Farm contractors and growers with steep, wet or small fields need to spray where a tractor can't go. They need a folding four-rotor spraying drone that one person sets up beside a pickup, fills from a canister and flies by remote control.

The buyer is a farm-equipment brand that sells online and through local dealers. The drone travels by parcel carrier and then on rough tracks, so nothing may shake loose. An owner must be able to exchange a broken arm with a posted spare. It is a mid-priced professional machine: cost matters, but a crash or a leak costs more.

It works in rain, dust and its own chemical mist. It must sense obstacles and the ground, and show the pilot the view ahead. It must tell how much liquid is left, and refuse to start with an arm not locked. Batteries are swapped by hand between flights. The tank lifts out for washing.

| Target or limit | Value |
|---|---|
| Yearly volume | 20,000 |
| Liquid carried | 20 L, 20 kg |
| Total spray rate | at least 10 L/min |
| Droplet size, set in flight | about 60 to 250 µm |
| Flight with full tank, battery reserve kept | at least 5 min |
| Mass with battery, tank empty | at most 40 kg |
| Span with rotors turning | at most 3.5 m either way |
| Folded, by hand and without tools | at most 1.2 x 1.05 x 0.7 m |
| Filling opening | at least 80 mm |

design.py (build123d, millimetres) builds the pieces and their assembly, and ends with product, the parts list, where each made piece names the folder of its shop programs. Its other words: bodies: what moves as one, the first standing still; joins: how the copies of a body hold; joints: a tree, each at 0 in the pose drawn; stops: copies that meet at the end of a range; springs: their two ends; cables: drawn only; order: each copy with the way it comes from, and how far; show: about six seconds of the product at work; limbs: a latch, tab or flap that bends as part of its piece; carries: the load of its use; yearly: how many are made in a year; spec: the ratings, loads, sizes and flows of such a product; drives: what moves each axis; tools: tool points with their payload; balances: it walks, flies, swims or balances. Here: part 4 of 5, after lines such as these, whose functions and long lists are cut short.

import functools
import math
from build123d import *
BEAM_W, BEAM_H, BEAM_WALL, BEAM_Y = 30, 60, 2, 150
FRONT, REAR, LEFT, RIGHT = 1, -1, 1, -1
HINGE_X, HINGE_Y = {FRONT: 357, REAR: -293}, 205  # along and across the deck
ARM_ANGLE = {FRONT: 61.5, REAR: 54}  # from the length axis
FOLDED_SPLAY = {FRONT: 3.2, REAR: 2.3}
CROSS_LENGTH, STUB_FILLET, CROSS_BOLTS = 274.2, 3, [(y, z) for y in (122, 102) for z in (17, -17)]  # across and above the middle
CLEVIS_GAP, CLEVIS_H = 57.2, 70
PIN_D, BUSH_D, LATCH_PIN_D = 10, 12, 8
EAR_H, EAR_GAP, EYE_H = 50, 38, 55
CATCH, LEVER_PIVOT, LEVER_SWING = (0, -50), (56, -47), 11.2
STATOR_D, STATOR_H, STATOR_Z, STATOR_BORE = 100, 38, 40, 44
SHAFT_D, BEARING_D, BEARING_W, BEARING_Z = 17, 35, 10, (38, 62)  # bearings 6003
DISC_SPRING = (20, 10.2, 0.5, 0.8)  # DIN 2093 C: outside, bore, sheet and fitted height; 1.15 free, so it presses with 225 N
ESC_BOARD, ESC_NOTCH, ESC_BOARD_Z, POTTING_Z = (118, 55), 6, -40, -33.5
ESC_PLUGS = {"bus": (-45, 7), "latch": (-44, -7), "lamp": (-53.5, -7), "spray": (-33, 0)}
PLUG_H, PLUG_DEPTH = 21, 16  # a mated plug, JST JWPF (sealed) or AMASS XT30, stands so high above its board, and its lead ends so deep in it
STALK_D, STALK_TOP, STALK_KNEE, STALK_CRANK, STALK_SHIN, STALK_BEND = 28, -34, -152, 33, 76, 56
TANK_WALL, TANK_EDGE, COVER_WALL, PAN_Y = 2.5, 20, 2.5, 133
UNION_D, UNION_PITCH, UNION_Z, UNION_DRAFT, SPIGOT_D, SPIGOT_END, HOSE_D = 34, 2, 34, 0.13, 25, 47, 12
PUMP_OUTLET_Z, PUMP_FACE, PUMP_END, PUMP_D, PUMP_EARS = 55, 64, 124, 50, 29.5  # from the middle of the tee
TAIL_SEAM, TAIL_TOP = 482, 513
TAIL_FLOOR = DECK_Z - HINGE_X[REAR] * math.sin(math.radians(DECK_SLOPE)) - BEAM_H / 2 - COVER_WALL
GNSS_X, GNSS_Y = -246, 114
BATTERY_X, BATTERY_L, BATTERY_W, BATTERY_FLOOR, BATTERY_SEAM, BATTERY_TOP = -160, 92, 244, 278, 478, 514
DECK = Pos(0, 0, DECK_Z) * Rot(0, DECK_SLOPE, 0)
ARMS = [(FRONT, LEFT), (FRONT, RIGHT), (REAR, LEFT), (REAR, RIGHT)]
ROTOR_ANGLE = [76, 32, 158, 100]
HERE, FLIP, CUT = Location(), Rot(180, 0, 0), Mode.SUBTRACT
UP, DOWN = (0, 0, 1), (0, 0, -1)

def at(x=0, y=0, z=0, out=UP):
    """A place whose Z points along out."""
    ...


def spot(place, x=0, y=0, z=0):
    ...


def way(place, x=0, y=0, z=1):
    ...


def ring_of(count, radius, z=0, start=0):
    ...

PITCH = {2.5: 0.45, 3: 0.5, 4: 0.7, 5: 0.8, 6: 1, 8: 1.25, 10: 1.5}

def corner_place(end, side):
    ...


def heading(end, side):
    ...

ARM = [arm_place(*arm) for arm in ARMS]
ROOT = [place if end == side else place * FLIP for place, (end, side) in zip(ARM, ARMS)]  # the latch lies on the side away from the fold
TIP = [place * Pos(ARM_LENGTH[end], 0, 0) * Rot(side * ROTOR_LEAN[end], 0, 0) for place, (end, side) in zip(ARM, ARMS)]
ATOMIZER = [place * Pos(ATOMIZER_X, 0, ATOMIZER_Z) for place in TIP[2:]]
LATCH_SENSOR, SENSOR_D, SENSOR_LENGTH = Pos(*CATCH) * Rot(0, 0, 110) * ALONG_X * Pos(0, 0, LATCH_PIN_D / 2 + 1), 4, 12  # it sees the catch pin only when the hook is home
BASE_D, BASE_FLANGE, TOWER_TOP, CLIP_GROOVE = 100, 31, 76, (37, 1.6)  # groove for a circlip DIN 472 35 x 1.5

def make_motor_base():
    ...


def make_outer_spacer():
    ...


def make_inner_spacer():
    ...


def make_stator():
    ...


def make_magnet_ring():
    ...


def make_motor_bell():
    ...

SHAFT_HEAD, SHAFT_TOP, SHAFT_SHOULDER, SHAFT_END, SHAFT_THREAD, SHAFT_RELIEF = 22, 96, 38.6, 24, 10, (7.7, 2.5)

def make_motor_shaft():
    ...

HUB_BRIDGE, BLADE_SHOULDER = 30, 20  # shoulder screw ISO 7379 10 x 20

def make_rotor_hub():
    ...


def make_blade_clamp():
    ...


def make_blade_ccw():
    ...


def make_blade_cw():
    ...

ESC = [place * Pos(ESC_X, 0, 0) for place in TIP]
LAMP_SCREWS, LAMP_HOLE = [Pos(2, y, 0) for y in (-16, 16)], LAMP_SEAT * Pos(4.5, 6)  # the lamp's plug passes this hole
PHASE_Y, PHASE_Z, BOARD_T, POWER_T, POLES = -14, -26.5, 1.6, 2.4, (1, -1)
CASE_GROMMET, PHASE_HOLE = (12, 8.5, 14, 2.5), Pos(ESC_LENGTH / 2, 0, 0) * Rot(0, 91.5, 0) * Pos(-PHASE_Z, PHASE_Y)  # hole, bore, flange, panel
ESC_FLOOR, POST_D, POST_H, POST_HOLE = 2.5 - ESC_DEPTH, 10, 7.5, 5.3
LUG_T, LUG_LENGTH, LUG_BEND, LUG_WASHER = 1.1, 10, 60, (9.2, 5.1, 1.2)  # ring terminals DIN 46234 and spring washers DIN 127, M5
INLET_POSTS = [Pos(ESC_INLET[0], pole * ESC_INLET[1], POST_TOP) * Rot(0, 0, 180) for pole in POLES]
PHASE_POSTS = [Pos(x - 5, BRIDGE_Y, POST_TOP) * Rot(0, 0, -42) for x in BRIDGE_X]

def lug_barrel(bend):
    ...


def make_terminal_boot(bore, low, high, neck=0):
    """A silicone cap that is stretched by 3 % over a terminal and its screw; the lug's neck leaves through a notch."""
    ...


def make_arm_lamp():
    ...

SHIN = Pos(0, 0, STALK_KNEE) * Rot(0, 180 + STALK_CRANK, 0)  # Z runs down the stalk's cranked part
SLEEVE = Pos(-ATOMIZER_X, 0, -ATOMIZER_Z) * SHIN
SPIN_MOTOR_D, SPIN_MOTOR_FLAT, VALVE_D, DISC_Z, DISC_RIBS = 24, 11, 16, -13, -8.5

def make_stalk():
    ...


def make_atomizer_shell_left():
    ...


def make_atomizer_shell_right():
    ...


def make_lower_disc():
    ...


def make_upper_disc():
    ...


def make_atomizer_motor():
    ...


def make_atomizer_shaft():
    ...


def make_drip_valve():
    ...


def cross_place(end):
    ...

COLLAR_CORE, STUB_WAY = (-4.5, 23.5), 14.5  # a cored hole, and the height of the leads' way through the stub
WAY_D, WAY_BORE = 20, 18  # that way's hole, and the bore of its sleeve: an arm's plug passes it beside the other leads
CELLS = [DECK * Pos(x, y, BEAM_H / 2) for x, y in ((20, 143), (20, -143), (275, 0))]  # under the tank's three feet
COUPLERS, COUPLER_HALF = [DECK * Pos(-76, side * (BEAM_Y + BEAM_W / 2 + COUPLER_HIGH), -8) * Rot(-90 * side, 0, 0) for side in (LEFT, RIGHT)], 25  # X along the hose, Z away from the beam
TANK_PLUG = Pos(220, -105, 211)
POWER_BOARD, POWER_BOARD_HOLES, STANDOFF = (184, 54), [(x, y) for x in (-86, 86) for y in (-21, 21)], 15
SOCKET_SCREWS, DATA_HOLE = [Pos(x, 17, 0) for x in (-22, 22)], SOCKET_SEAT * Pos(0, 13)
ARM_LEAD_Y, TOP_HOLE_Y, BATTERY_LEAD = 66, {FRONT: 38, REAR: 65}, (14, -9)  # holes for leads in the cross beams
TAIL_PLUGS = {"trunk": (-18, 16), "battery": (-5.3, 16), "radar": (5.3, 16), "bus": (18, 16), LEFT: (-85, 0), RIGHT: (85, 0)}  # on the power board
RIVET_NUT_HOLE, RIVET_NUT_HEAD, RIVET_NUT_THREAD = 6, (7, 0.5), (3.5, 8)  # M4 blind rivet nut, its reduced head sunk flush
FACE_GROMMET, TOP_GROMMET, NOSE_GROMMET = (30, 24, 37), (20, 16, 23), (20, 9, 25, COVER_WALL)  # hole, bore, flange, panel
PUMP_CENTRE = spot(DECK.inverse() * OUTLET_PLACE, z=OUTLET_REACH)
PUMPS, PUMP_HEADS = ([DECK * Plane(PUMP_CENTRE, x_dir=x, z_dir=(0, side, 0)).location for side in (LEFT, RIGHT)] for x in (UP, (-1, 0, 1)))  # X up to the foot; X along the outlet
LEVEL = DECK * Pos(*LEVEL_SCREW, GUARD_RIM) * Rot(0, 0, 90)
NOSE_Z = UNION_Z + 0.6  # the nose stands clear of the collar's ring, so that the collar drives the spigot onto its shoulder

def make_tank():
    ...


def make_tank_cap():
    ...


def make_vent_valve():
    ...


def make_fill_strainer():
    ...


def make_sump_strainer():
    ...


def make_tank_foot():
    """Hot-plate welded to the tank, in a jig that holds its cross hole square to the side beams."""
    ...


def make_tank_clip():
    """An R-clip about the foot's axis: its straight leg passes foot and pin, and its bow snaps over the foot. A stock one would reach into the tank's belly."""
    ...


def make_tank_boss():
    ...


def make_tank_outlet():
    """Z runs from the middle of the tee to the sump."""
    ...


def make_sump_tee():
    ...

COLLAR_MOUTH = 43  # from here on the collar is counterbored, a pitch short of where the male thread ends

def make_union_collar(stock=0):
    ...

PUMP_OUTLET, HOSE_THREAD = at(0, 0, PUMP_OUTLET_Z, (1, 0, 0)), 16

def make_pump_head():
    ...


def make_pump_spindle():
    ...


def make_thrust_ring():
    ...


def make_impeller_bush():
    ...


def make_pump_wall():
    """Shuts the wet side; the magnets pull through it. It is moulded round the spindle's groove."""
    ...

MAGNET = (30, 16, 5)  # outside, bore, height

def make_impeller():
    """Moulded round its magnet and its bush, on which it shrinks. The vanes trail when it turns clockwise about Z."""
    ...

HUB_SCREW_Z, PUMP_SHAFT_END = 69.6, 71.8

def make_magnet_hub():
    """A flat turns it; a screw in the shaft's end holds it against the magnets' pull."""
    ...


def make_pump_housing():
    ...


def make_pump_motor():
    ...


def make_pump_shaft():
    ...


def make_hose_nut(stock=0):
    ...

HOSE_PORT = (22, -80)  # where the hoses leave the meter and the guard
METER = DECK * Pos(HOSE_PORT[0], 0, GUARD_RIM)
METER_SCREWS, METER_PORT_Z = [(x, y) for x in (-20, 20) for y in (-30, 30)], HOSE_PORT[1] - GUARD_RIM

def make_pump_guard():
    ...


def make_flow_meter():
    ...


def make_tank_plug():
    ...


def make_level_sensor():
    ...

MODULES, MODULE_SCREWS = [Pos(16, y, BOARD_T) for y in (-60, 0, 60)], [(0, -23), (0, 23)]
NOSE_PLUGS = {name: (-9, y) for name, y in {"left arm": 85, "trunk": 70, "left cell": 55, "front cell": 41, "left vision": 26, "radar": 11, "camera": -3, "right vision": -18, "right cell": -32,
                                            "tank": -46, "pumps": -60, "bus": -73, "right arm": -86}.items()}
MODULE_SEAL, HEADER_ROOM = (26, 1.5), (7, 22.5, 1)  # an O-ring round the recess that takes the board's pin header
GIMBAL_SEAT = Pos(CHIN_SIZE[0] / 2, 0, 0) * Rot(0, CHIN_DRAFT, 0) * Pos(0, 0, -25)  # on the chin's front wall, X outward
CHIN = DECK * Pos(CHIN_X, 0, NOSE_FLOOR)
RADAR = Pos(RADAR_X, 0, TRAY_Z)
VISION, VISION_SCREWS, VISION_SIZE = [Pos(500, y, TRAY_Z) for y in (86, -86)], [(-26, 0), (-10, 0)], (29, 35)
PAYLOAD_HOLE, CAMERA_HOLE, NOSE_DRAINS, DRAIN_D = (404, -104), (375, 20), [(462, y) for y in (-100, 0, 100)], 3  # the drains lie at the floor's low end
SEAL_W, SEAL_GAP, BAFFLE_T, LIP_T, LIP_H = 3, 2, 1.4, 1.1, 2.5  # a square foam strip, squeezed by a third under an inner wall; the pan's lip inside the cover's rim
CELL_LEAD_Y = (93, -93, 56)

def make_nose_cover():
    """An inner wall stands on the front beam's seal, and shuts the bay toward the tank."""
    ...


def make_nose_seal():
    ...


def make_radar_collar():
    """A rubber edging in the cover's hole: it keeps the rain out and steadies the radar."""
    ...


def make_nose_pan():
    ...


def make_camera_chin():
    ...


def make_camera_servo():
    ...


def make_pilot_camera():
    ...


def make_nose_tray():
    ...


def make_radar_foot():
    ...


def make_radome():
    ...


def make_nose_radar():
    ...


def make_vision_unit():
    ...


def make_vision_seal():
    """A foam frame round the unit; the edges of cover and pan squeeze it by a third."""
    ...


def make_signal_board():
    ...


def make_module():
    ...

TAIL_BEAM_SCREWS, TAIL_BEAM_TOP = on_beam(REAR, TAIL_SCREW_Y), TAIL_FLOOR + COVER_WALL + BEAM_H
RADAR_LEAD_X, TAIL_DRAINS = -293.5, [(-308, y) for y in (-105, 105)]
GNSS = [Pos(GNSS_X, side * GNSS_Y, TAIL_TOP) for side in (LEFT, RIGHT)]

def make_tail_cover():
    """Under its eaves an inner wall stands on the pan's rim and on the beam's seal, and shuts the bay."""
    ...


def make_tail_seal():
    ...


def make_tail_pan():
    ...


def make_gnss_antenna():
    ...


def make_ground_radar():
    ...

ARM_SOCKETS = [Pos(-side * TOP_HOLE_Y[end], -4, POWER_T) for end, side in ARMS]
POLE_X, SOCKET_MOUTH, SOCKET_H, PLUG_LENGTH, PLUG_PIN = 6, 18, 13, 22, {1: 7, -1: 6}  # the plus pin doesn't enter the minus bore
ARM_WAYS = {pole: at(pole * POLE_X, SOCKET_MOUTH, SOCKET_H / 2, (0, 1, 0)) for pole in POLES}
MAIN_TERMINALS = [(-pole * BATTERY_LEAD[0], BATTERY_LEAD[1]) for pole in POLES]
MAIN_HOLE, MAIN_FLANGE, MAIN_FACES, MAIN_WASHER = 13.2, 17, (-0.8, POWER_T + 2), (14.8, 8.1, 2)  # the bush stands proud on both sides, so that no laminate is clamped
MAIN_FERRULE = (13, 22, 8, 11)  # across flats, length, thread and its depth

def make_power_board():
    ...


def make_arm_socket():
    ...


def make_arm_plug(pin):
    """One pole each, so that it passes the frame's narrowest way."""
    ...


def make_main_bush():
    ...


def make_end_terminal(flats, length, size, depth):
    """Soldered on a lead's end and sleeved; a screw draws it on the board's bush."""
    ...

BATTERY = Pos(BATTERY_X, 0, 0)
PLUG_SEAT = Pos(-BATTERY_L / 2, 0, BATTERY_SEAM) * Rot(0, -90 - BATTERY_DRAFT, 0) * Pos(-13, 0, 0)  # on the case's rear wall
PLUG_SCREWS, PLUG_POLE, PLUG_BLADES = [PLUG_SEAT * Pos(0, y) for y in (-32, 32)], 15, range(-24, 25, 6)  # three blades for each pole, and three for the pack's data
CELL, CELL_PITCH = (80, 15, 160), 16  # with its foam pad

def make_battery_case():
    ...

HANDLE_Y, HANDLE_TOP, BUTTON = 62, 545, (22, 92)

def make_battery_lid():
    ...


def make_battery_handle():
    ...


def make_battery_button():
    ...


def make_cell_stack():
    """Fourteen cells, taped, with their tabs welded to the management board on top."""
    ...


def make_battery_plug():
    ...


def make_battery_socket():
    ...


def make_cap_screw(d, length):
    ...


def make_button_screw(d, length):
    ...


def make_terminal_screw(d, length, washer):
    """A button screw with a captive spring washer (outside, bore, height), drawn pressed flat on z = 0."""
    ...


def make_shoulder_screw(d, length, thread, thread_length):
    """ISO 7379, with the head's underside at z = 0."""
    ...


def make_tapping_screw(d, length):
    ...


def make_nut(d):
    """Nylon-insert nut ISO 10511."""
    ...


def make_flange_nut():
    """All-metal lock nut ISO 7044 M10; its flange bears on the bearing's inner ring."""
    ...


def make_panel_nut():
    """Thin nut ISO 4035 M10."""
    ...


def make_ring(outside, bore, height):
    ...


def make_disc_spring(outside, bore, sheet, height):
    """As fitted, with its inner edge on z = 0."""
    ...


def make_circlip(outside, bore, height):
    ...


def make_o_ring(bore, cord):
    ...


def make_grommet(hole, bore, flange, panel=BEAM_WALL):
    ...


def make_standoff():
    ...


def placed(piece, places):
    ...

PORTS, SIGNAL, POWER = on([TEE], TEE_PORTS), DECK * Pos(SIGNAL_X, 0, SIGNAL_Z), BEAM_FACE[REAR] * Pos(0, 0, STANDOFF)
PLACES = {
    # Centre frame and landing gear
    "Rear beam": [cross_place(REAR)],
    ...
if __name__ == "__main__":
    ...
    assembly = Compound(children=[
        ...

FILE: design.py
        *placed(make_grommet(*CASE_GROMMET), PLACES["Case grommet"]),  # Case grommet
        *placed(make_arm_lamp(), PLACES["Arm lamp"]),  # Arm lamp
        *placed(make_cap_screw(3, 8), PLACES["Lamp screw"]),  # Lamp screw
        *placed(make_motor_base(), PLACES["Motor base"]),  # Motor base
        *placed(make_cap_screw(6, 14), PLACES["Motor screw"]),  # Motor screw
        *placed(make_stator(), PLACES["Stator"]),  # Stator
        *placed(make_magnet_ring(), PLACES["Magnet ring"]),  # Magnet ring
        *placed(make_ring(BEARING_D, 23.2, BEARING_W), PLACES["Bearing outer"]),  # Bearing outer
        *placed(make_ring(22.8, SHAFT_D, BEARING_W), PLACES["Bearing inner"]),  # Bearing inner
        *placed(make_outer_spacer(), PLACES["Outer spacer"]),  # Outer spacer
        *placed(make_inner_spacer(), PLACES["Inner spacer"]),  # Inner spacer
        *placed(make_circlip(CLIP_GROOVE[0], 30.2, 1.5), PLACES["Bearing circlip"]),  # Bearing circlip
        *placed(make_motor_bell(), PLACES["Motor bell"]),  # Motor bell
        *placed(make_motor_shaft(), PLACES["Motor shaft"]),  # Motor shaft
        *placed(make_flange_nut(), PLACES["Shaft nut"]),  # Shaft nut
        *placed(make_rotor_hub(), PLACES["Rotor hub"]),  # Rotor hub
        *placed(make_ring(30, PIN_D + 0.2, 1), PLACES["Blade washer"]),  # Blade washer
        *placed(make_blade_cw(), PLACES["Blade CW"]),  # Blade CW
        *placed(make_blade_ccw(), PLACES["Blade CCW"]),  # Blade CCW
        *placed(make_disc_spring(*DISC_SPRING), PLACES["Blade spring"]),  # Blade spring
        *placed(make_blade_clamp(), PLACES["Blade clamp"]),  # Blade clamp
        *placed(make_cap_screw(5, 40), PLACES["Hub screw"]),  # Hub screw
        *placed(make_shoulder_screw(PIN_D, BLADE_SHOULDER, 8, 13), PLACES["Blade bolt"]),  # Blade bolt
        *placed(make_stalk(), PLACES["Stalk"]),  # Stalk
        *placed(make_atomizer_shell_left(), PLACES["Atomizer shell left"]),  # Atomizer shell left
        *placed(make_atomizer_shell_right(), PLACES["Atomizer shell right"]),  # Atomizer shell right
        *placed(make_tapping_screw(2.9, 9.5), PLACES["Atomizer screw"]),  # Atomizer screw
        *placed(make_atomizer_motor(), PLACES["Atomizer motor"]),  # Atomizer motor
        *placed(make_atomizer_shaft(), PLACES["Atomizer shaft"]),  # Atomizer shaft
        *placed(make_drip_valve(), PLACES["Drip valve"]),  # Drip valve
        *placed(make_ring(HOSE_D + 0.8, HOSE_D - 0.4, 5), PLACES["Hose clip"]),  # Hose clip
        *placed(make_lower_disc(), PLACES["Lower disc"]),  # Lower disc
        *placed(make_upper_disc(), PLACES["Upper disc"]),  # Upper disc
        *placed(make_nut(4), PLACES["Disc nut"]),  # Disc nut
        *placed(make_tank(), PLACES["Tank"]),  # Tank
        *placed(make_tank_cap(), PLACES["Tank cap"]),  # Tank cap
        *placed(make_vent_valve(), PLACES["Vent valve"]),  # Vent valve
        *placed(make_ring(102, 90, 2.5), PLACES["Cap gasket"]),  # Cap gasket
        *placed(make_fill_strainer(), PLACES["Fill strainer"]),  # Fill strainer
        *placed(make_ring(100.6, 93.6, 2.5), PLACES["Neck gasket"]),  # Neck gasket
        *placed(make_tank_foot(), PLACES["Tank foot"]),  # Tank foot
        *placed(make_tank_clip(), PLACES["Tank clip"]),  # Tank clip
        *placed(make_tank_boss(), PLACES["Tank boss"]),  # Tank boss
        *placed(make_tank_outlet(), PLACES["Tank outlet"]),  # Tank outlet
        *placed(make_sump_strainer(), PLACES["Sump strainer"]),  # Sump strainer
        *placed(make_level_sensor(), PLACES["Level sensor"]),  # Level sensor
        *placed(make_tapping_screw(4.2, 13), PLACES["Sensor screw"]),  # Sensor screw
        *placed(make_sump_tee(), PLACES["Sump tee"]),  # Sump tee
        *placed(make_union_collar(), PLACES["Union collar"]),  # Union collar
        *placed(make_circlip(28.7, 23.9, 1.2), PLACES["Collar circlip"]),  # Collar circlip
        *placed(make_o_ring(22, 2), PLACES["Union seal"]),  # Union seal
        *placed(make_pump_head(), PLACES["Pump head"]),  # Pump head
        *placed(make_o_ring(42, 2), PLACES["Pump seal"]),  # Pump seal
        *placed(make_pump_wall(), PLACES["Pump wall"]),  # Pump wall
        *placed(make_pump_spindle(), PLACES["Pump spindle"]),  # Pump spindle
        *placed(make_thrust_ring(), PLACES["Thrust washer"]),  # Thrust washer
        *placed(make_impeller(), PLACES["Impeller"]),  # Impeller
        *placed(make_impeller_bush(), PLACES["Impeller bush"]),  # Impeller bush
        *placed(make_ring(*MAGNET), PLACES["Impeller magnet"]),  # Impeller magnet
        *placed(make_ring(*MAGNET), PLACES["Drive magnet"]),  # Drive magnet
        *placed(make_magnet_hub(), PLACES["Magnet hub"]),  # Magnet hub
        *placed(make_pump_motor(), PLACES["Pump motor"]),  # Pump motor
        *placed(make_pump_shaft(), PLACES["Pump shaft"]),  # Pump shaft
        *placed(make_button_screw(3, 8), PLACES["Magnet screw"]),  # Magnet screw
        *placed(make_pump_housing(), PLACES["Pump housing"]),  # Pump housing
        *placed(make_button_screw(3, 8), PLACES["Pump motor screw"]),  # Pump motor screw
        *placed(make_tapping_screw(2.9, 13), PLACES["Pump screw"]),  # Pump screw
        *placed(make_tapping_screw(4.2, 13), PLACES["Pump foot screw"]),  # Pump foot screw
        *placed(make_hose_nut(), PLACES["Hose nut"]),  # Hose nut
        *placed(make_pump_guard(), PLACES["Pump guard"]),  # Pump guard
        *placed(make_tapping_screw(4.2, 13), PLACES["Guard screw"]),  # Guard screw
        *placed(make_flow_meter(), PLACES["Flow meter"]),  # Flow meter
        *placed(make_tapping_screw(4.2, 13), PLACES["Meter screw"]),  # Meter screw
        *placed(make_tank_plug(), PLACES["Tank plug"]),  # Tank plug
        *placed(make_nose_tray(), PLACES["Nose tray"]),  # Nose tray
        *placed(make_button_screw(4, 12), PLACES["Tray screw"]),  # Tray screw
        *placed(make_radar_foot(), PLACES["Radar foot"]),  # Radar foot
        *placed(make_radome(), PLACES["Radome"]),  # Radome
        *placed(make_nose_radar(), PLACES["Nose radar"]),  # Nose radar
        *placed(make_button_screw(4, 12), PLACES["Radar screw"]),  # Radar screw
        *placed(make_vision_unit(), PLACES["Vision unit"]),  # Vision unit
        *placed(make_vision_seal(), PLACES["Vision seal"]),  # Vision seal
        *placed(make_button_screw(4, 10), PLACES["Vision screw"]),  # Vision screw
        *placed(make_nose_pan(), PLACES["Nose pan"]),  # Nose pan
        *placed(make_grommet(*NOSE_GROMMET), PLACES["Nose grommet"]),  # Nose grommet
        *placed(make_button_screw(4, 10), PLACES["Nose pan screw"]),  # Nose pan screw
        *placed(make_signal_board(), PLACES["Signal board"]),  # Signal board
        *placed(make_tapping_screw(2.9, 9.5), PLACES["Signal screw"]),  # Signal screw
        *placed(make_module(), PLACES["Spray module"]),  # Spray module
        *placed(make_module(), PLACES["Avionics module"]),  # Avionics module
        *placed(make_module(), PLACES["Radio module"]),  # Radio module
        *placed(make_o_ring(*MODULE_SEAL), PLACES["Module seal"]),  # Module seal
        *placed(make_cap_screw(3, 8), PLACES["Module screw"]),  # Module screw
        *placed(make_camera_chin(), PLACES["Camera chin"]),  # Camera chin
        *placed(make_tapping_screw(2.9, 9.5), PLACES["Chin screw"]),  # Chin screw
        *placed(make_camera_servo(), PLACES["Camera servo"]),  # Camera servo
        *placed(make_pilot_camera(), PLACES["Pilot camera"]),  # Pilot camera
        *placed(make_button_screw(3, 12), PLACES["Servo screw"]),  # Servo screw
        *placed(make_nut(3), PLACES["Servo nut"]),  # Servo nut
        *placed(make_nose_seal(), PLACES["Nose seal"]),  # Nose seal
        *placed(make_nose_cover(), PLACES["Nose cover"]),  # Nose cover
        *placed(make_tapping_screw(4.2, 13), PLACES["Nose screw"]),  # Nose screw
        *placed(make_button_screw(4, 10), PLACES["Nose beam screw"]),  # Nose beam screw
        *placed(make_radar_collar(), PLACES["Radar collar"]),  # Radar collar
        *placed(make_standoff(), PLACES["Standoff"]),  # Standoff
        *placed(make_power_board(), PLACES["Power board"]),  # Power board
        *placed(make_button_screw(4, 8), PLACES["Power screw"]),  # Power screw
        *placed(make_arm_socket(), PLACES["Arm socket"]),  # Arm socket
        *placed(make_arm_plug(PLUG_PIN[1]), PLACES["Plus plug"]),  # Plus plug
        *placed(make_arm_plug(PLUG_PIN[-1]), PLACES["Minus plug"]),  # Minus plug
        *placed(make_main_bush(), PLACES["Main bush"]),  # Main bush
        *placed(make_end_terminal(*MAIN_FERRULE), PLACES["Main terminal"]),  # Main terminal
        *placed(make_terminal_screw(8, 16, MAIN_WASHER), PLACES["Main terminal screw"]),  # Main terminal screw
        *placed(make_terminal_boot(MAIN_FLANGE, 0, 8.5), PLACES["Main boot"]),  # Main boot
        *placed(make_battery_socket(), PLACES["Battery socket"]),  # Battery socket
        *placed(make_button_screw(4, 12), PLACES["Connector screw"]),  # Connector screw
        *placed(make_tail_pan(), PLACES["Tail pan"]),  # Tail pan
        *placed(make_button_screw(4, 10), PLACES["Tail pan screw"]),  # Tail pan screw
        *placed(make_ground_radar(), PLACES["Ground radar"]),  # Ground radar
        *placed(make_button_screw(4, 16), PLACES["Ground radar screw"]),  # Ground radar screw
        *placed(make_tail_seal(), PLACES["Tail seal"]),  # Tail seal
        *placed(make_tail_cover(), PLACES["Tail cover"]),  # Tail cover
        *placed(make_tapping_screw(4.2, 13), PLACES["Tail screw"]),  # Tail screw
        *placed(make_button_screw(4, 10), PLACES["Tail beam screw"]),  # Tail beam screw
        *placed(make_gnss_antenna(), PLACES["Satellite antenna"]),  # Satellite antenna
        *placed(make_panel_nut(), PLACES["Antenna nut"]),  # Antenna nut
        *placed(make_battery_case(), PLACES["Battery case"]),  # Battery case
        *placed(make_cell_stack(), PLACES["Cell stack"]),  # Cell stack
        *placed(make_battery_plug(), PLACES["Battery plug"]),  # Battery plug
        *placed(make_button_screw(3, 10), PLACES["Plug screw"]),  # Plug screw
        *placed(make_nut(3), PLACES["Plug nut"]),  # Plug nut
        *placed(make_battery_lid(), PLACES["Battery lid"]),  # Battery lid
        *placed(make_tapping_screw(2.9, 9.5), PLACES["Lid screw"]),  # Lid screw
        *placed(make_battery_handle(), PLACES["Battery handle"]),  # Battery handle
        *placed(make_button_screw(5, 12), PLACES["Handle screw"]),  # Handle screw
        *placed(make_battery_button(), PLACES["Battery button"]),  # Battery button
        *placed(make_panel_nut(), PLACES["Button nut"]),  # Button nut
    ])


# ======== The product

PROFILE, DIE_CAST = "aluminium 6063-T6", "aluminium A380"
NYLON = "PA6-GF30"
ANODISED, PAINTED, BLACK, CARBON, PALE = "black anodised", "#222426 paint", "#26282a plastic", "#1c1d1f plastic", "#dfe3e4 plastic"
TUBE_STOCK = "carbon fibre tube 40 x 2"
MOTOR_KIT = "frameless outrunner motor, wound stator 100 x 38 and magnet ring, 48 rpm/V, 52 V 4000 W"
SPIN_MOTOR = "sealed, finned brushless motor 24 x 46 with driver, 52 V 100 W"
PUMP_MOTOR = "brushless motor 36 x 40 with driver, 52 V 80 W"
GIMBAL = "pilot camera on a tilt servo, 100BASE-T1, 12 V 4 W"


def thread(d, place, length, male=False, pitch=None):
    """From the place down its Z."""
    return {"male": male, "d": d, "pitch": pitch or PITCH[d], "from": list(place.position), "to": list(spot(place, z=-length))}


def made(folder, material, finish, **words):
    return {"folder": folder, "material": material, "finish": finish, **words}


def bought(name, material, finish, grams, **words):
    return {"bought": name, "material": material, "finish": finish, "grams": grams, **words}


def standard(name):  # screws in metal threads carry a locking patch
    return {"bought": name, "material": "stainless steel", "finish": "stainless steel"}


def shoulder_screw(d, length, size, thread_length, grams):
    return bought(f"shoulder screw {d} x {length}, M{size}, ISO 7379, class 12.9, zinc flake", "zinc steel", "zinc steel", grams, threads=[thread(size, at(z=-length), thread_length, True)])


def terminal_screw(d, length, washer, grams):
    return bought(f"button head screw M{d} x {length} with captive spring washer", "stainless steel", "stainless steel", grams, threads=[thread(d, HERE, length - washer[2], True)])


def grommet(grams, hole, bore, flange, panel=BEAM_WALL):
    """Slit, so that it goes round its leads after their plugs have passed the bare hole."""
    return bought(f"slit rubber grommet for a {hole} mm hole, {hole} x {bore}, {panel} mm panel", "rubber", "black rubber", grams, flexible=True)


def module(name):
    return bought(name, "aluminium", ANODISED, 55, threads=[thread(3, at(*p, 0, DOWN), 8) for p in MODULE_SCREWS])


RIVET_NUT = bought("stainless rivet nut M4 with small head, 8 long as set", "stainless steel", "stainless steel", 1.1, threads=[thread(4, at(z=-RIVET_NUT_THREAD[0]), RIVET_NUT_THREAD[1] - RIVET_NUT_THREAD[0])])
UNION_THREAD, COLLAR_THREAD = thread(UNION_D, at(z=NOSE_Z, out=DOWN), 10.5, True, UNION_PITCH), thread(UNION_D, at(z=COLLAR_MOUTH), 7, False, UNION_PITCH)  # cut, as no core here unscrews
SPOUT_THREAD, HOSE_NUT_THREAD = thread(HOSE_THREAD, PUMP_OUTLET * Pos(0, 0, 35), 8, True, 1.5), thread(HOSE_THREAD, at(z=28, out=DOWN), 9, False, 1.5)
PIECES = {
    # Centre frame and landing gear
    "Rear beam": made("rear_beam", PROFILE, ANODISED),
    "Front beam": made("front_beam", PROFILE, ANODISED),
    "Side beam left": made("side_beam_left", PROFILE, ANODISED),
    "Side beam right": made("side_beam_right", PROFILE, ANODISED),
    "Side rivet nut": RIVET_NUT,
    "Front rivet nut": RIVET_NUT,
    "Rear rivet nut": RIVET_NUT,
    "Face grommet": grommet(4.2, *FACE_GROMMET),
    "Top grommet": grommet(2, *TOP_GROMMET),
    "Battery grommet": grommet(2, *TOP_GROMMET),
    "Front corner left": made("front_corner_left", DIE_CAST, PAINTED),
    "Front corner right": made("front_corner_right", DIE_CAST, PAINTED),
    "Rear corner left": made("rear_corner_left", DIE_CAST, PAINTED),
    "Rear corner right": made("rear_corner_right", DIE_CAST, PAINTED),
    "Lead sleeve": bought(f"rubber cable sleeve {WAY_D} x {WAY_BORE}, cut to 51", "rubber EPDM", "black rubber", 3.6),
    "Side bolt": standard("ISO7380 M6x40"),
    "Side nut": standard("ISO7040 M6"),
    "Cross bolt": standard("ISO7380 M6x40"),
    "Cross nut": standard("ISO7040 M6"),
    "Arm rest": made("arm_rest", NYLON, BLACK),
    "Rest screw": standard("ISO7380 M4x12"),
    "Tank saddle": made("tank_saddle", NYLON, BLACK),
    "Saddle screw": standard("ISO7380 M4x12"),
    "Load cell": bought("bending beam load cell 30 kg, with cross-drilled load pin", "aluminium", "aluminium", 32),
    "Cell screw": standard("ISO7380 M4x20"),
    "Battery guide": made("battery_guide", "PA6", BLACK),
    "Guide screw": standard("ISO7380 M4x12"),
    "Hose coupler": bought("hose coupler 12 x 8 with mounting foot", "PP", BLACK, 14),
    "Coupler screw": standard("ISO7380 M4x12"),
    "Skid left": made("skid_left", "aluminium 6061-T6", ANODISED),
    "Skid right": made("skid_right", "aluminium 6061-T6", ANODISED),
    "Skid bar": made("skid_bar", PROFILE, ANODISED),
    "Bar bolt": standard("ISO7380 M5x35"),
    "Bar nut": standard("ISO7040 M5"),
    "Front leg socket": made("front_leg_socket", DIE_CAST, PAINTED),
    "Rear leg socket": made("rear_leg_socket", DIE_CAST, PAINTED),
    "Socket screw": standard("ISO4762 M6x12"),
    "Leg bolt": standard("ISO7380 M5x40"),
    "Leg nut": standard("ISO7040 M5"),
    "Front brace": made("front_brace", "aluminium 6061-T4", ANODISED),
    "Rear brace": made("rear_brace", "aluminium 6061-T4", ANODISED),
    "Brace bolt": standard("ISO7380 M5x35"),
    "Brace nut": standard("ISO7040 M5"),
    # Arms
    "Fold pin": shoulder_screw(PIN_D, CLEVIS_H, 8, 13, 57),
    "Fold nut": standard("ISO7040 M8"),
    "Catch pin": shoulder_screw(LATCH_PIN_D, CLEVIS_H, 6, 11, 35),
    "Catch nut": standard("ISO7040 M6"),
    "Arm root": made("arm_root", DIE_CAST, PAINTED),
    "Fold bush": bought("flanged plain bush 10 x 12 x 7, flange 18, bronze lined with PTFE", "bronze with PTFE lining", "bronze", 3),
    "Lead roller": bought("nylon spacer sleeve 10.3 x 15 x 38", "PA6", BLACK, 4),
    "Latch lever": made("latch_lever", "aluminium 7075-T6", ANODISED),
    "Latch screw": standard("ISO4026 M5x6"),
    "Latch sensor": bought("sealed inductive proximity sensor 4 x 12, range 1.5 mm, 12 V, open collector", "stainless steel", "stainless steel", 0.8),
    "Latch spring": made("latch_spring", "stainless steel 304", "stainless steel"),
    "Lever pin": shoulder_screw(LATCH_PIN_D, EAR_H, 6, 11, 27),
    "Lever nut": standard("ISO7040 M6"),
    "Front arm tube": bought(f"{TUBE_STOCK}, cut to 713 and drilled", "carbon fibre", CARBON, 262),
    "Rear arm tube left": bought(f"{TUBE_STOCK}, cut to 670 and drilled, left", "carbon fibre", CARBON, 246),
    "Rear arm tube right": bought(f"{TUBE_STOCK}, cut to 670 and drilled, right", "carbon fibre", CARBON, 246),
    "Root screw": standard("ISO7380 M5x8"),
    "Motor mount": made("motor_mount", DIE_CAST, PAINTED),
    "Tube screw": standard("ISO7380 M5x8"),
    "Stalk screw": standard("ISO7380 M5x8"),
    "Pod shell left": made("pod_shell_left", "PA6", BLACK),
    "Pod shell right": made("pod_shell_right", "PA6", BLACK),
    "Pod screw": standard("ISO7380 M4x10"),
    "Rod antenna": bought("rod antenna 2.4 and 5.8 GHz with 28 mm plug base", "ABS", BLACK, 30),
    # Speed controllers
    "Controller case": made("controller_case", DIE_CAST, "#45474a paint"),
    "Controller cover": made("controller_cover", NYLON, "#45474a plastic"),
    "Case screw": standard("ISO4762 M4x12"),
    "Thermal pad": bought("thermal gap pad 50 x 54 x 3", "silicone", "grey rubber", 22),
    "Controller board": made("controller_board", "FR4", "green plastic"),
    "Controller screw": standard("ISO4762 M3x6"),
    "Terminal post": bought("solder-in screw terminal M5, 130 A", "tinned brass", "nickel", 4.2, threads=[thread(5, HERE, POST_H - 1)]),
    "Potting": bought("silicone potting compound, poured", "silicone", "grey rubber", 45),
    "Supply lug": bought("angled crimp ring terminal DIN 46234 M5, 10 mm2, with shrink sleeve", "tinned copper", "nickel", 2.6),
    "Phase lug": bought("crimp ring terminal DIN 46234 M5, 6 mm2, with shrink sleeve", "tinned copper", "nickel", 1.8),
    "Terminal screw": terminal_screw(5, 8, LUG_WASHER, 2.4),
    "Terminal boot": bought("silicone terminal boot for an M5 ring terminal", "silicone", "black rubber", 0.5),
    "Case grommet": grommet(0.6, *CASE_GROMMET),
    "Arm lamp": bought("sealed LED marker lamp 12 V 2 W", "PC", "light grey plastic", 9),
    "Lamp screw": standard("ISO4762 M3x8"),
    # Motors and propellers
    "Motor base": made("motor_base", DIE_CAST, "aluminium"),
    "Motor screw": standard("ISO4762 M6x14"),
    "Stator": bought(MOTOR_KIT, "copper on silicon steel", "copper", 1160),
    "Magnet ring": bought(MOTOR_KIT, "steel", "blackened steel", 415),
    "Bearing outer": {"bought": "BEARING 6003"},
    "Bearing inner": {"bought": "BEARING 6003"},
    "Outer spacer": made("outer_spacer", "aluminium 6061-T6", "aluminium"),
    "Inner spacer": made("inner_spacer", "aluminium 6061-T6", "aluminium"),
    "Bearing circlip": bought("bore circlip DIN 472 35 x 1.5, groove 37 x 1.6", "spring steel", "blackened steel", 3.5, flexible=True),
    "Motor bell": made("motor_bell", DIE_CAST, PAINTED),
    "Motor shaft": made("motor_shaft", "stainless steel 420", "stainless steel", threads=[thread(SHAFT_THREAD, at(z=SHAFT_SHOULDER - SHAFT_RELIEF[1]), SHAFT_SHOULDER - SHAFT_RELIEF[1] - SHAFT_END, True)]),
    "Shaft nut": bought("all-metal lock nut with flange ISO 7044 M10", "stainless steel", "stainless steel", 13, threads=[thread(10, at(z=11.4), 11.4)]),
    "Rotor hub": made("rotor_hub", "aluminium 7075-T6", ANODISED),
    "Blade washer": bought("nylon friction washer 10.2 x 30 x 1", "PA6", "white plastic", 0.7),
    "Blade CW": made("blade_cw", NYLON, "#3c3e40 plastic"),
    "Blade CCW": made("blade_ccw", NYLON, "#3c3e40 plastic"),
    "Blade spring": bought("disc spring DIN 2093 C, 20 x 10.2 x 0.5, 254 N", "stainless spring steel", "stainless steel", 0.9, flexible=True),
    "Blade clamp": made("blade_clamp", "aluminium 6061-T6", ANODISED),
    "Hub screw": standard("ISO4762 M5x40"),
    "Blade bolt": shoulder_screw(PIN_D, BLADE_SHOULDER, 8, 13, 27),
    # Atomizers
    "Stalk": made("stalk", "aluminium 6061-T6", ANODISED),
    "Atomizer shell left": made("atomizer_shell_left", NYLON, BLACK),
    "Atomizer shell right": made("atomizer_shell_right", NYLON, BLACK),
    "Atomizer screw": standard("TAPPING 2.9x9.5"),
    "Atomizer motor": bought(SPIN_MOTOR, "aluminium", "aluminium", 75),
    "Atomizer shaft": bought(SPIN_MOTOR, "stainless steel", "stainless steel", 20, threads=[thread(4, at(z=DISC_Z), 6, True)]),
    "Drip valve": bought("solenoid shut-off valve 12 V 3 W, 8 mm hose tail", "PP", BLACK, 35),
    "Hose clip": bought("stepless crimp hose clip 12 x 5, as closed", "stainless steel", "stainless steel", 1),
    "Lower disc": made("lower_disc", "acetal (POM)", BLACK),
    "Upper disc": made("upper_disc", "acetal (POM)", BLACK),
    "Disc nut": standard("ISO10511 M4"),
    # Tank and pumps
    "Tank": made("tank", "HDPE", "#eef0f0 plastic"),
    "Tank cap": made("tank_cap", "PP", BLACK),
    "Vent valve": bought("umbrella vent valve 14 mm", "silicone", "black rubber", 0.3),
    "Cap gasket": bought("flat sealing ring 90 x 102 x 2.5", "rubber EPDM", "black rubber", 6),
    "Fill strainer": bought("tank filler basket strainer 94 mm, 30 mesh", "PP", "white plastic", 25),
    "Neck gasket": bought("flat sealing ring 93.6 x 100.6 x 2.5", "rubber EPDM", "black rubber", 3),
    "Tank foot": made("tank_foot", "HDPE", BLACK),
    "Tank clip": made("tank_clip", "stainless spring steel 301", "stainless steel", flexible=True),
    "Tank boss": made("tank_boss", "HDPE", BLACK),
    "Tank outlet": made("tank_outlet", "HDPE", BLACK, threads=[UNION_THREAD]),
    "Sump strainer": bought("suction strainer thimble 20 mm, 50 mesh", "stainless steel", "stainless steel", 5),
    "Level sensor": bought("capacitive level sensor 12 V", "ABS", BLACK, 12),
    "Sensor screw": standard("TAPPING 4.2x13"),
    "Sump tee": made("sump_tee", "PP", BLACK),
    "Union collar": made("union_collar", "PP", BLACK, threads=[COLLAR_THREAD]),
    "Collar circlip": bought("snap ring without lugs for a 25 shaft, 23.9 x 28.7 x 1.2, stainless", "stainless spring steel", "stainless steel", 1.8, flexible=True),
    "Union seal": {"bought": "ORING 22x2", "material": "rubber FKM"},
    "Pump head": made("pump_head", "PP", BLACK, threads=[UNION_THREAD, SPOUT_THREAD]),
    "Pump seal": {"bought": "ORING 42x2", "material": "rubber FKM"},
    "Pump wall": made("pump_wall", "PP-GF30", BLACK),
    "Pump spindle": bought("ground alumina pump spindle 3 x 13.5 with groove", "ceramic", "white plastic", 0.4),
    "Thrust washer": bought("lapped alumina thrust washer 3.1 x 10 x 1.5 with flat", "ceramic", "white plastic", 0.4),
    "Impeller": made("impeller", "acetal (POM)", "white plastic"),
    "Impeller bush": bought("flanged carbon-graphite pump bush 3 x 6 x 6.7, flange 10", "carbon graphite", BLACK, 0.4),
    "Impeller magnet": bought("six-pole ring magnet 30 x 16 x 5, sealed in epoxy", "neodymium", "nickel", 24),
    "Drive magnet": bought("six-pole ring magnet 30 x 16 x 5, nickel-plated", "neodymium", "nickel", 24),
    "Magnet hub": made("magnet_hub", "PA6", "white plastic"),
    "Pump motor": bought(PUMP_MOTOR, "aluminium", "aluminium", 150, threads=[thread(3, p, 7) for p in ring_of(2, 12.5, PUMP_END - 2.5)]),
    "Pump shaft": bought(PUMP_MOTOR, "stainless steel", "stainless steel", 15, threads=[thread(3, at(z=PUMP_SHAFT_END, out=DOWN), 7.5)]),
    "Magnet screw": standard("ISO7380 M3x8"),
    "Pump housing": made("pump_housing", DIE_CAST, PAINTED),
    "Pump motor screw": standard("ISO7380 M3x8"),
    "Pump screw": standard("TAPPING 2.9x13"),
    "Pump foot screw": standard("TAPPING 4.2x13"),
    "Hose nut": made("hose_nut", "PP", BLACK, threads=[HOSE_NUT_THREAD]),
    "Pump guard": made("pump_guard", "PA6", BLACK),
    "Guard screw": standard("TAPPING 4.2x13"),
    "Flow meter": bought("two-channel electromagnetic flow meter 12 V, 0.25 to 20 L/min, push-in fittings", "PP", BLACK, 240),
    "Meter screw": standard("TAPPING 4.2x13"),
    "Tank plug": bought("sealed in-line plug and socket, nine ways, 60 V 5 A", "PA6", "white plastic", 14),
    # Nose
    "Nose tray": made("nose_tray", "aluminium 5052-H32", "aluminium"),
    "Tray screw": standard("ISO7380 M4x12"),
    "Radar foot": made("radar_foot", "ASA", "#9a9c9c plastic"),
    "Radome": made("radome", "ASA", "#c8cbcb plastic"),
    "Nose radar": bought("360 degree scanning radar module 24 GHz, 12 V 12 W", "aluminium", "aluminium", 480, threads=[thread(4, p * FLIP, 9) for p in ring_of(3, 22)]),
    "Radar screw": standard("ISO7380 M4x12"),
    "Vision unit": bought("stereo camera head with serial video link, sync input and LED spotlight 12 V 10 W", "aluminium", ANODISED, 70, threads=[thread(4, at(*p, 0, DOWN), 9) for p in VISION_SCREWS]),
    "Vision seal": bought("die-cut gasket of closed-cell foam 41 x 46 x 9", "foam EPDM", "black rubber", 1),
    "Vision screw": standard("ISO7380 M4x10"),
    "Nose pan": made("nose_pan", "ASA", "#a9adad plastic"),
    "Nose grommet": grommet(2.5, *NOSE_GROMMET),
    "Nose pan screw": standard("ISO7380 M4x10"),
    "Signal board": made("signal_board", "FR4", "green plastic"),
    "Signal screw": standard("TAPPING 2.9x9.5"),
    "Spray module": module("spray control module with load cell inputs, 12 V 2 W"),
    "Avionics module": module("flight controller module with IMU, compass, barometer, RTK receiver, stereo processor and two CAN buses, 12 V 6 W"),
    "Radio module": module("radio and video link module with two 100BASE-T1 ports and stop signal on CAN, 12 V 6 W"),
    "Module seal": {"bought": "ORING 26x1.5", "material": "rubber FKM"},
    "Module screw": standard("ISO4762 M3x8"),
    "Camera chin": made("camera_chin", "ASA", BLACK),
    "Chin screw": standard("TAPPING 2.9x9.5"),
    "Camera servo": bought(GIMBAL, "aluminium", ANODISED, 45),
    "Pilot camera": bought(GIMBAL, "aluminium", "#45474a paint", 60),
    "Servo screw": standard("ISO7380 M3x12"),
    "Servo nut": standard("ISO10511 M3"),
    "Nose seal": bought("self-adhesive closed-cell foam strip 3 x 3, cut to 266", "foam EPDM", "black rubber", 0.4),
    "Nose cover": made("nose_cover", "ASA", PALE),
    "Nose screw": standard("TAPPING 4.2x13"),
    "Nose beam screw": standard("ISO7380 M4x10"),
    "Radar collar": bought("rubber edging for a 2.5 mm panel, cut to 260", "rubber EPDM", "grey rubber", 5, flexible=True),
    # Tail
    "Standoff": bought("hexagon standoff M4 x 15, male and female", "stainless steel", "stainless steel", 3, threads=[thread(4, HERE, 8, True), thread(4, at(z=STANDOFF), 8)]),
    "Power board": made("power_board", "FR4", "green plastic"),
    "Power screw": standard("ISO7380 M4x8"),
    "Arm socket": bought("right-angle board socket for bullet plugs 7 and 6 mm, two poles, 120 A", "PA6", BLACK, 16),
    "Plus plug": bought("insulated bullet plug 7 mm with sealing lip, 10 mm2, 150 A", "PA6", "red plastic", 7),
    "Minus plug": bought("insulated bullet plug 6 mm with sealing lip, 10 mm2, 120 A", "PA6", BLACK, 6),
    "Main bush": bought("solder-in terminal bush for M8, 350 A", "tinned copper", "nickel", 5.5),
    "Main terminal": bought("cable end terminal with M8 thread, solder cup and shrink sleeve, 35 mm2, 350 A", "tinned brass", "nickel", 18, threads=[thread(MAIN_FERRULE[2], HERE, MAIN_FERRULE[3])]),
    "Main terminal screw": terminal_screw(8, 16, MAIN_WASHER, 10),
    "Main boot": bought("silicone terminal cap for an M8 terminal", "silicone", "black rubber", 1.2),
    "Battery socket": bought("blade battery socket 350 A, six power blades of 120 A and three data ways", "PBT", BLACK, 170),
    "Connector screw": standard("ISO7380 M4x12"),
    "Tail pan": made("tail_pan", "ASA", PALE),
    "Tail pan screw": standard("ISO7380 M4x10"),
    "Ground radar": bought("downward and rearward radar 24 GHz, 52 V 4 W", "ABS", BLACK, 230),
    "Ground radar screw": standard("ISO7380 M4x16"),
    "Tail seal": bought("self-adhesive closed-cell foam strip 3 x 3, cut to 320", "foam EPDM", "black rubber", 0.5),
    "Tail cover": made("tail_cover", "ASA", PALE),
    "Tail screw": standard("TAPPING 4.2x13"),
    "Tail beam screw": standard("ISO7380 M4x10"),
    "Satellite antenna": bought("helical RTK antenna with M10 stud", "ASA", PALE, 40, threads=[thread(10, HERE, 10, True)]),
    "Antenna nut": standard("ISO4035 M10"),
    # Battery
    "Battery case": made("battery_case", "PC-ABS V0", "#85867e plastic"),
    "Cell stack": bought("lithium pouch cell pack 14S 52.2 V 13 Ah with protection board, fuse, thermistor, CAN, and switch that opens by button or CAN", "lithium cells", "aluminium", 5200),
    "Battery plug": bought("blade battery plug 350 A, six power blades of 120 A and three data ways", "PBT", BLACK, 110),
    "Plug screw": standard("ISO7380 M3x10"),
    "Plug nut": standard("ISO10511 M3"),
    "Battery lid": made("battery_lid", "PC-ABS V0", "#35373a plastic"),
    "Lid screw": standard("TAPPING 2.9x9.5"),
    "Battery handle": bought("bridge handle, 124 centres, M5 inserts", NYLON, BLACK, 55, threads=[thread(5, at(0, y, 0, DOWN), 11) for y in (-HANDLE_Y, HANDLE_Y)]),
    "Handle screw": standard("ISO7380 M5x12"),
    "Battery button": bought("sealed push button M10, 1 A", "stainless steel", "stainless steel", 8, threads=[thread(10, HERE, 12, True)]),
    "Button nut": standard("ISO4035 M10"),
}


NAMES = ["front left", "front right", "rear left", "rear right"]


# ======== Leads and hoses

SHEATH, POLE_COLOUR = "black rubber", {1: "red rubber", -1: "black rubber"}


def via(place, *corners, x=1, y=1):
    """Corners in that place's axes, mirrored by the signs x and y."""
    return [spot(place, x * p[0], y * p[1], p[2]) for p in corners]


def lead(d, finish, *runs):
    """Each run is a body and the corners that the lead passes on it, in bends of over three diameters; between two runs it hangs free."""
    through = []
    for body, corners in runs:
        legs = [(b - a).normalized() for a, b in zip(corners, corners[1:])]
        marks = [(corners[0], legs[0])]
        for corner, before, after in zip(corners[1:], legs, legs[1:]):
            setback = 3.2 * d * math.tan(math.radians(before.get_angle(after)) / 2)
            marks += [(corner - before * setback, before), (corner + after * setback, after)]
        through += [[body, list(point), list(direction)] for point, direction in marks + [(corners[-1], legs[-1])]]
    return {"d": d, "finish": finish, "through": through}


def in_cross(end, side, *corners):
    return via(cross_place(end), *corners, x=end, y=side)


def in_side(side, outward, z):
    """From the rear clevis to the front one, through both stubs and the side beam."""
    y = CROSS_LENGTH / 2 + STUB_WAY + outward
    return via(DECK, (HINGE_X[REAR] + 19, y, z), (HINGE_X[FRONT] - 18, y, z), y=side)


def in_clevis(k, z):
    return via(corner_place(*ARMS[k]), (-18, -28, z), x=ARMS[k][0], y=ARMS[k][1])


def into_tube(k, y, z):
    """Past the roller on the fold pin. No clamp holds the leads in the tube: they slide 20 mm in as the arm folds, and keep a bend of 18 mm."""
    return via(ARM[k], (36, y + 6, z), (54, y - 1, z), y=ARMS[k][0] * ARMS[k][1])


def tail_plug(name, reach):
    return via(POWER * Pos(*TAIL_PLUGS[name], POWER_T + PLUG_H), (0, 0, -PLUG_DEPTH), (0, 0, reach))


def over_power_board(plug, d, side, y, lane):
    """From a plug on the power board, down through the rear beam's top."""
    start = tail_plug(plug, 3.3 * d)
    return start + [start[1] + Vector(0, 0, 49 - TAIL_PLUGS[plug][1])] + in_cross(REAR, side, (lane, y, 49), (lane, y, 11.5))


def nose_plug(name, rise):
    return via(SIGNAL * Pos(*NOSE_PLUGS[name], BOARD_T + PLUG_H), (0, 0, rise), (0, 0, -PLUG_DEPTH))

def controller_plug(k, name, rise, y=0):
    return via(ESC[k] * Pos(*ESC_PLUGS[name], ESC_BOARD_Z + BOARD_T + PLUG_H), (0, y, rise), (0, y, -PLUG_DEPTH))


def into_nose(side, lane, y, z):
    """Along the front beam and out of its face."""
    return in_cross(FRONT, side, (lane, ARM_LEAD_Y + y, z), (28, ARM_LEAD_Y + y, z))


def module_port(k, y):
    return via(SIGNAL * MODULES[k], (-8, y + 2.5, 38), (-8, y + 2.5, 16))


def from_lug(post, bend, straight):
    return via(post * lug_barrel(bend), (0, 0, LUG_LENGTH), (0, 0, LUG_LENGTH + straight))


def arm_leads(k):
    (end, side), arm, hand = ARMS[k], f"{NAMES[k]} arm", NAMES[k].split()[1]
    leads = []
    for pole, post in zip(POLES, INLET_POSTS):
        outer, y = -3.1 * side * pole, TOP_HOLE_Y[end]
        plug, z = POWER * ARM_SOCKETS[k] * ARM_WAYS[pole], outer + 1 - 5 * end
        frame = via(plug, (0, 0, PLUG_LENGTH), (0, 0, PLUG_LENGTH + 20)) + in_cross(REAR, side, (0, y + outer, 56), (0, y + outer, z)) + (in_side(side, 2.6, outer) if end == FRONT else [])
        board = from_lug(ESC[k] * post, LUG_BEND, 24)[::-1]
        leads.append(lead(6, POLE_COLOUR[pole], ("frame", frame + in_clevis(k, z)), (arm, into_tube(k, 3, outer - 4) + board)))
    bus = (into_nose(side, 4, 6, -5) + nose_plug(f"{hand} arm", 19))[::-1] if end == FRONT else over_power_board(side, 3, side, TOP_HOLE_Y[REAR], 5) + in_cross(REAR, side, (5, 140, 11.5))
    leads.append(lead(3, SHEATH, ("frame", bus + in_clevis(k, -14 * end)), (arm, into_tube(k, 1, -12) + controller_plug(k, "bus", 10))))
    sensor = via(ROOT[k] * LATCH_SENSOR, (0, 0, SENSOR_LENGTH), (0, 0, SENSOR_LENGTH + 2))
    leads.append(lead(2, SHEATH, (f"{NAMES[k]} latch", sensor), (arm, via(ROOT[k], (14, -12, 0), (50, -11, 0)) + controller_plug(k, "latch", 13))))
    lamp = via(ESC[k] * LAMP_HOLE, (17.5, 0, -8.5), (0, 0, -8), (0, 0, 0))
    leads.append(lead(2, SHEATH, (arm, controller_plug(k, "lamp", 7.5)[::-1] + lamp)))
    for n, (post, strand) in enumerate(zip(PHASE_POSTS, ring_of(3, 2.3, start=120))):
        y, z = PHASE_Y + strand.position.X, PHASE_Z + strand.position.Y
        coil = via(TIP[k], (-52, y, z), (6 * n - 6, -38, z), (6 * n - 6, -38, STATOR_Z - 3.5))
        leads.append(lead(4, SHEATH, (arm, from_lug(ESC[k] * post, 0, (14, 9, 6.5)[n]) + coil)))
    if end == FRONT:
        radio = (into_nose(side, -4, 6, 5) + module_port(2, 10 * side))[::-1]
        return leads + [lead(2.5, SHEATH, ("frame", radio + in_clevis(k, 12)), (arm, into_tube(k, 1, 9) + via(TIP[k], (0, 0, 5), (0, 0, STALK_TOP))))]
    for lane, load in zip((LEFT, RIGHT), (via(SLEEVE, (9, 1.6, 88)) + [Vector(SPIN_MOTOR_FLAT, 1.6, 43)], via(SLEEVE, (9, -1.6, 80), (9, -1.6, 101)))):
        stalk = via(TIP[k], (-2, 8.2, -7), y=lane) + via(TIP[k] * SHIN, (3, 9, 0), y=lane)
        leads.append(lead(3, SHEATH, (arm, controller_plug(k, "spray", 10.5, 1.6 * lane)[::-1] + stalk + via(ATOMIZER[k - 2], *(tuple(p) for p in load)))))
    coupler, port = COUPLERS[k - 2], METER_PORT_Z
    spout = via(PUMP_HEADS[k - 2] * PUMP_OUTLET, (0, 0, 44), (0, 0, math.sqrt(2) * (HOSE_PORT[1] - PUMP_CENTRE.Z)))
    loop = [spot(coupler, -COUPLER_HALF), spot(coupler, -COUPLER_HALF - 14)] + via(HERE, (-165, 175, 402), (-230, 175, 448), y=side)  # along the beam, inside the folded arm
    down = via(ARM[k], (0, 17, 12), (40, 2, 9.5), y=end * side) + via(TIP[k], (3, 0, 8.5)) + via(TIP[k] * SHIN, (-1, 0, -3), (0, 0, 89))
    return leads + [lead(HOSE_D, SHEATH, ("frame", spout + [spot(METER, 23, side * PUMP_OUTLET_Z, port)])),
                    lead(HOSE_D, SHEATH, ("frame", via(METER, (0, 76, port), (0, 150, port), y=side) + [spot(coupler, COUPLER_HALF + 40), spot(coupler, COUPLER_HALF)])),
                    lead(HOSE_D, "#c9cdc8 plastic", ("frame", loop), (arm, down))]


def body_leads():
    leads = [lead(11, POLE_COLOUR[pole], ("frame", via(POWER, (*p, -STANDOFF - BEAM_W), (*p, MAIN_FACES[0] - MAIN_FERRULE[1])))) for pole, p in zip(POLES, MAIN_TERMINALS)]
    leads += [lead(11, POLE_COLOUR[pole], ("frame", via(BATTERY * PLUG_SEAT, (0, PLUG_POLE, 0), (0, PLUG_POLE, -26), y=pole))) for pole in POLES]
    sill = BEAM_H / 2 + SEAL_W + 1.5
    ways = [(3, via(BATTERY, (*BUTTON, BATTERY_TOP - 14), (*BUTTON, BATTERY_FLOOR + CELL[2] + 11))),
            (3, via(BATTERY * PLUG_SEAT, (0, 0, 0), (0, 0, -26))),
            (3, over_power_board("battery", 3, LEFT, TOP_HOLE_Y[FRONT], -5) + via(DATA_HOLE, (0, 0, -10), (0, 0, 0))),
            (3, via(HERE, (RADAR_LEAD_X, 0, TAIL_FLOOR), (RADAR_LEAD_X, 0, TAIL_SEAM)) + [tail_plug("radar", 10)[1] + Vector(0, 0, 21)] + tail_plug("radar", 10)[::-1]),
            (4, via(RADAR, (0, 0, COVER_WALL), (0, 0, -24)) + nose_plug("radar", 16)),
            (3, via(CHIN * GIMBAL_SEAT, (0, 0, 0), (-20, 0, 0)) + via(DECK, (384, 20, -46), (364, 20, -20), (364, 14, 12)) + nose_plug("camera", 12)),
            (3, via(CELLS[2], (62, 7, 7)) + via(DECK, (337, CELL_LEAD_Y[2], sill), (380, CELL_LEAD_Y[2], sill), (392, CELL_LEAD_Y[2], 18)) + nose_plug("front cell", 11))]
    for k, (side, hand) in enumerate(((LEFT, "left"), (RIGHT, "right"))):
        d, plug = ((5, "trunk"), (4, "bus"))[k]
        antenna = via(GNSS[k], (0, 0, -10), (0, 0, TAIL_BEAM_TOP + SEAL_W + 1.25 - TAIL_TOP))
        antenna += in_cross(REAR, side, (-2, GNSS_Y, sill - 0.25), (-9.5, 100, 46), (-9.5, 80, 48), (-5, TOP_HOLE_Y[REAR], 48), (-5, TOP_HOLE_Y[REAR], 11.5))
        ways += [(d, over_power_board(plug, d, side, TOP_HOLE_Y[FRONT], 5) + in_side(side, -2.8, 2.8) + into_nose(side, 0, -6, 4) + nose_plug(plug, 38)),
                 (2.5, antenna + in_side(side, -4, -3) + into_nose(side, -4, -4, -5) + module_port(1, 10 * side)),
                 (3, via(CELLS[k], (77, 0, 7), (90, 0, 7), (110, 0, 1.7), (262, 0, 1.7)) + via(DECK, (310, CELL_LEAD_Y[k], sill), (372, CELL_LEAD_Y[k], sill)) + nose_plug(f"{hand} cell", 12)),
                 (4, via(VISION[k], (-32, 0, 11), (-58, 0, 11), (-64, -14, -24), y=side) + nose_plug(f"{hand} vision", 15))]
    bundle = [via(PUMPS[0], (0, 0, PUMP_END + 1), (0, 0, PUMP_END + 17)) + via(DECK, (104, 128, -57), (104, -116, -57)),
              via(PUMPS[1], (0, 0, PUMP_END + 1), (0, 0, PUMP_END + 19)) + via(DECK, (126, -124, -60)),
              via(METER, (15, -12, -10), (50, -12, -10)) + via(DECK, (110, -40, -57), (110, -110, -57)),
              via(LEVEL, (20, -13, 6), (20, -27, 6)) + via(DECK, (149, -40, -57), (124, -78, -57), (124, -112, -57))]
    for corners, place in zip(bundle, ring_of(4, 2.9, start=45)):
        y, z = place.position.X, place.position.Y
        ways.append((4, corners + via(DECK, (198 + z, y - 112, z - 59)) + via(TANK_PLUG, (z - 32, y, z), (-16, y, z))))
    for y, plug in ((-2.25, "pumps"), (2.25, "tank")):
        hole = via(DECK * Pos(*PAYLOAD_HOLE), (-y, 0, y - 56), (-y, 0, 20 + y))
        ways.append((4.5, via(TANK_PLUG, (16, y, 0), (42, y, 0), (52, y + 14, 66)) + hole + nose_plug(plug, 18 + y)))
    return leads + [lead(d, SHEATH, ("frame", corners)) for d, corners in ways]


CABLES = body_leads() + [cable for k in range(4) for cable in arm_leads(k)]

def copies(name, share=0, of=1):
    """The names of a piece's copies, or of that one of so many equal shares."""
    count = len(PLACES[name]) // of
    return [f"{name}-{share * count + k + 1}" for k in range(count)]


def shares(names, share, of):
    return [copy for name in names.split(", ") for copy in copies(name, share, of)]


def put(names, share=0, of=1, side=UP, travel=60):
    """Steps that bring those pieces in, each copy from that side of its own axes."""
    steps = []
    for name in names.split(", "):
        ways = {}
        for copy in copies(name, share, of):
            ways.setdefault(tuple(round(v, 5) for v in way(PLACES[name][int(copy.rpartition("-")[2]) - 1], *side)), []).append(copy)
        steps += [{"put": together, "from": list(direction), "travel": travel} for direction, together in ways.items()]
    return steps


def unit(names, direction, travel=80):
    return [{"put": names, "from": list(direction), "travel": travel}]


def group(name, steps, direction, travel=100):
    return [{"group": name, "steps": steps}] + unit(["@" + name], direction, travel)


CONTROLLER = "Controller case, Case grommet, Thermal pad, Controller board, Terminal post, Controller screw"
TERMINALS = "Arm lamp, Lamp screw, Supply lug, Phase lug, Terminal screw, Terminal boot"
TUBES = ["Front arm tube-1", "Front arm tube-2", "Rear arm tube left-1", "Rear arm tube right-1"]
BLADES = ["Blade CW-1", "Blade CW-2", *copies("Blade CCW"), "Blade CW-3", "Blade CW-4"]
CORNERS = ["Front corner left-1", "Front corner right-1", "Rear corner left-1", "Rear corner right-1"]
FOLD = [end * side * (180 - ARM_ANGLE[end] - FOLDED_SPLAY[end]) for end, side in ARMS]
BLADE_SPLAY = {FRONT: 20, REAR: 6}
TRAILING = -180 - BLADE_SPLAY[FRONT]  # as a front arm folds, its blades are led tip first under the rear arm


def stowed(k, swing=0):
    """Joint values that lay that arm's blades side by side, swung so far outward, and open its latch."""
    (end, side), name = ARMS[k], NAMES[k]
    turn = (90 + end * side * BLADE_SPLAY[end] + heading(end, side) - ROTOR_ANGLE[k] + 180) % 360 - 180
    return {f"{name} rotor": turn + side * swing, f"{name} blade 1": 90, f"{name} blade 2": -90, f"{name} latch": LEVER_SWING}


def clips(arms, flex):
    return {f"{NAMES[k]} jaw {jaw}": flex for k in arms for jaw in (1, 2)}


def motor_steps(k):
    up = way(TIP[k])
    bearing = [unit([f"Bearing outer-{2 * k + n}", f"Bearing inner-{2 * k + n}"], up) for n in (1, 2)]
    bell = put("Motor bell, Motor shaft", k, 4, travel=80) + put("Magnet ring", k, 4, DOWN)
    return (put("Motor base, Stator", k, 4) + bearing[0] + put("Outer spacer, Inner spacer", k, 4) + bearing[1] + put("Bearing circlip", k, 4)
            + group(f"bell {k + 1}", bell, up) + put("Shaft nut", k, 4))


def atomizer_steps(k):
    place = ATOMIZER[k]
    return (put("Atomizer shell left, Stalk", k, 2, (0, -1, 0)) + group(f"valve {k + 1}", put("Drip valve, Hose clip", k, 2, DOWN), way(place, 0, -1, 0))
            + unit(shares("Atomizer motor, Atomizer shaft", k, 2), way(place, 0, -1, 0))
            + put("Atomizer shell right", k, 2, (0, -1, 0)) + put("Atomizer screw", k, 2)
            + group(f"disc {k + 1}", put("Lower disc, Upper disc", k, 2), -way(place)) + put("Disc nut", k, 2))


def arm_steps(k):
    up, out = way(TIP[k]), way(ARM[k], 1, 0, 0)
    controller = put(CONTROLLER, k, 4) + [{"put": [f"Potting-{k + 1}"], "in_place": "poured"}] + put(TERMINALS, k, 4)
    return (put("Arm root, Fold bush, Latch spring", k, 4) + group(f"latch {k + 1}", put("Latch lever, Latch screw, Latch sensor", k, 4), way(ROOT[k], 0, -1, 0)) + put("Lever pin, Lever nut", k, 4, travel=70)
            + unit([TUBES[k]], out, 170) + put("Root screw", k, 4) + put("Motor mount", k, 4, (1, 0, 0)) + put("Tube screw", k, 4)
            + group(f"motor {k + 1}", motor_steps(k), up) + put("Motor screw", k, 4)
            + group(f"controller {k + 1}", controller, -up) + put("Controller cover, Case screw", k, 4)
            + (put("Rod antenna", k, 2, DOWN) if k < 2 else group(f"atomizer {k - 1}", atomizer_steps(k - 2), -up)) + put("Stalk screw", k, 4)
            + put("Pod shell left", k, 4, (0, 1, 0), 80) + put("Pod shell right", k, 4, (0, -1, 0), 80) + put("Pod screw", k, 4))


def propeller_steps(k):
    washers, discs = copies("Blade washer", k, 4), copies("Blade spring", k, 4)
    stack = [step for layer in (washers[1::2], BLADES[2 * k:2 * k + 2], washers[::2], discs[1::2], discs[::2]) for step in unit(layer, way(TIP[k]))]
    return put("Rotor hub", k, 4) + stack + put("Blade clamp, Hub screw, Blade bolt", k, 4)


def pump_steps(k):
    out = way(PUMPS[k])
    wet = put("Pump spindle, Pump wall", k, 2) + put("Thrust washer", k, 2, DOWN) + group(f"impeller {k + 1}", put("Impeller bush, Impeller magnet, Impeller", k, 2, DOWN), -out)
    motor = unit(shares("Pump motor, Pump shaft", k, 2), out) + put("Magnet hub, Drive magnet", k, 2, DOWN) + put("Magnet screw", k, 2)
    dry = put("Pump housing", k, 2) + group(f"pump motor {k + 1}", motor, -out) + put("Pump motor screw", k, 2)
    return put("Pump head, Pump seal", k, 2) + group(f"wet end {k + 1}", wet, out) + group(f"dry end {k + 1}", dry, out) + put("Pump screw, Hose nut", k, 2)


def skid_steps(k):
    steps = put(["Skid left", "Skid right"][k]) + put("Front leg socket, Rear leg socket", k, 2)
    for n in (k, k + 2):
        steps += put("Leg bolt, Leg nut", n, 4) + put("Skid bar", n, 4, (0, 1, 0)) + put("Bar bolt, Bar nut", n, 4)
    return steps


def end_steps(end, share):
    beam = put(f"{end} beam, {end} rivet nut")
    return beam + put(f"{end} corner left", side=(0, 1, 0)) + put(f"{end} corner right", side=(0, -1, 0)) + put("Cross bolt, Cross nut, Lead sleeve", share, 2)
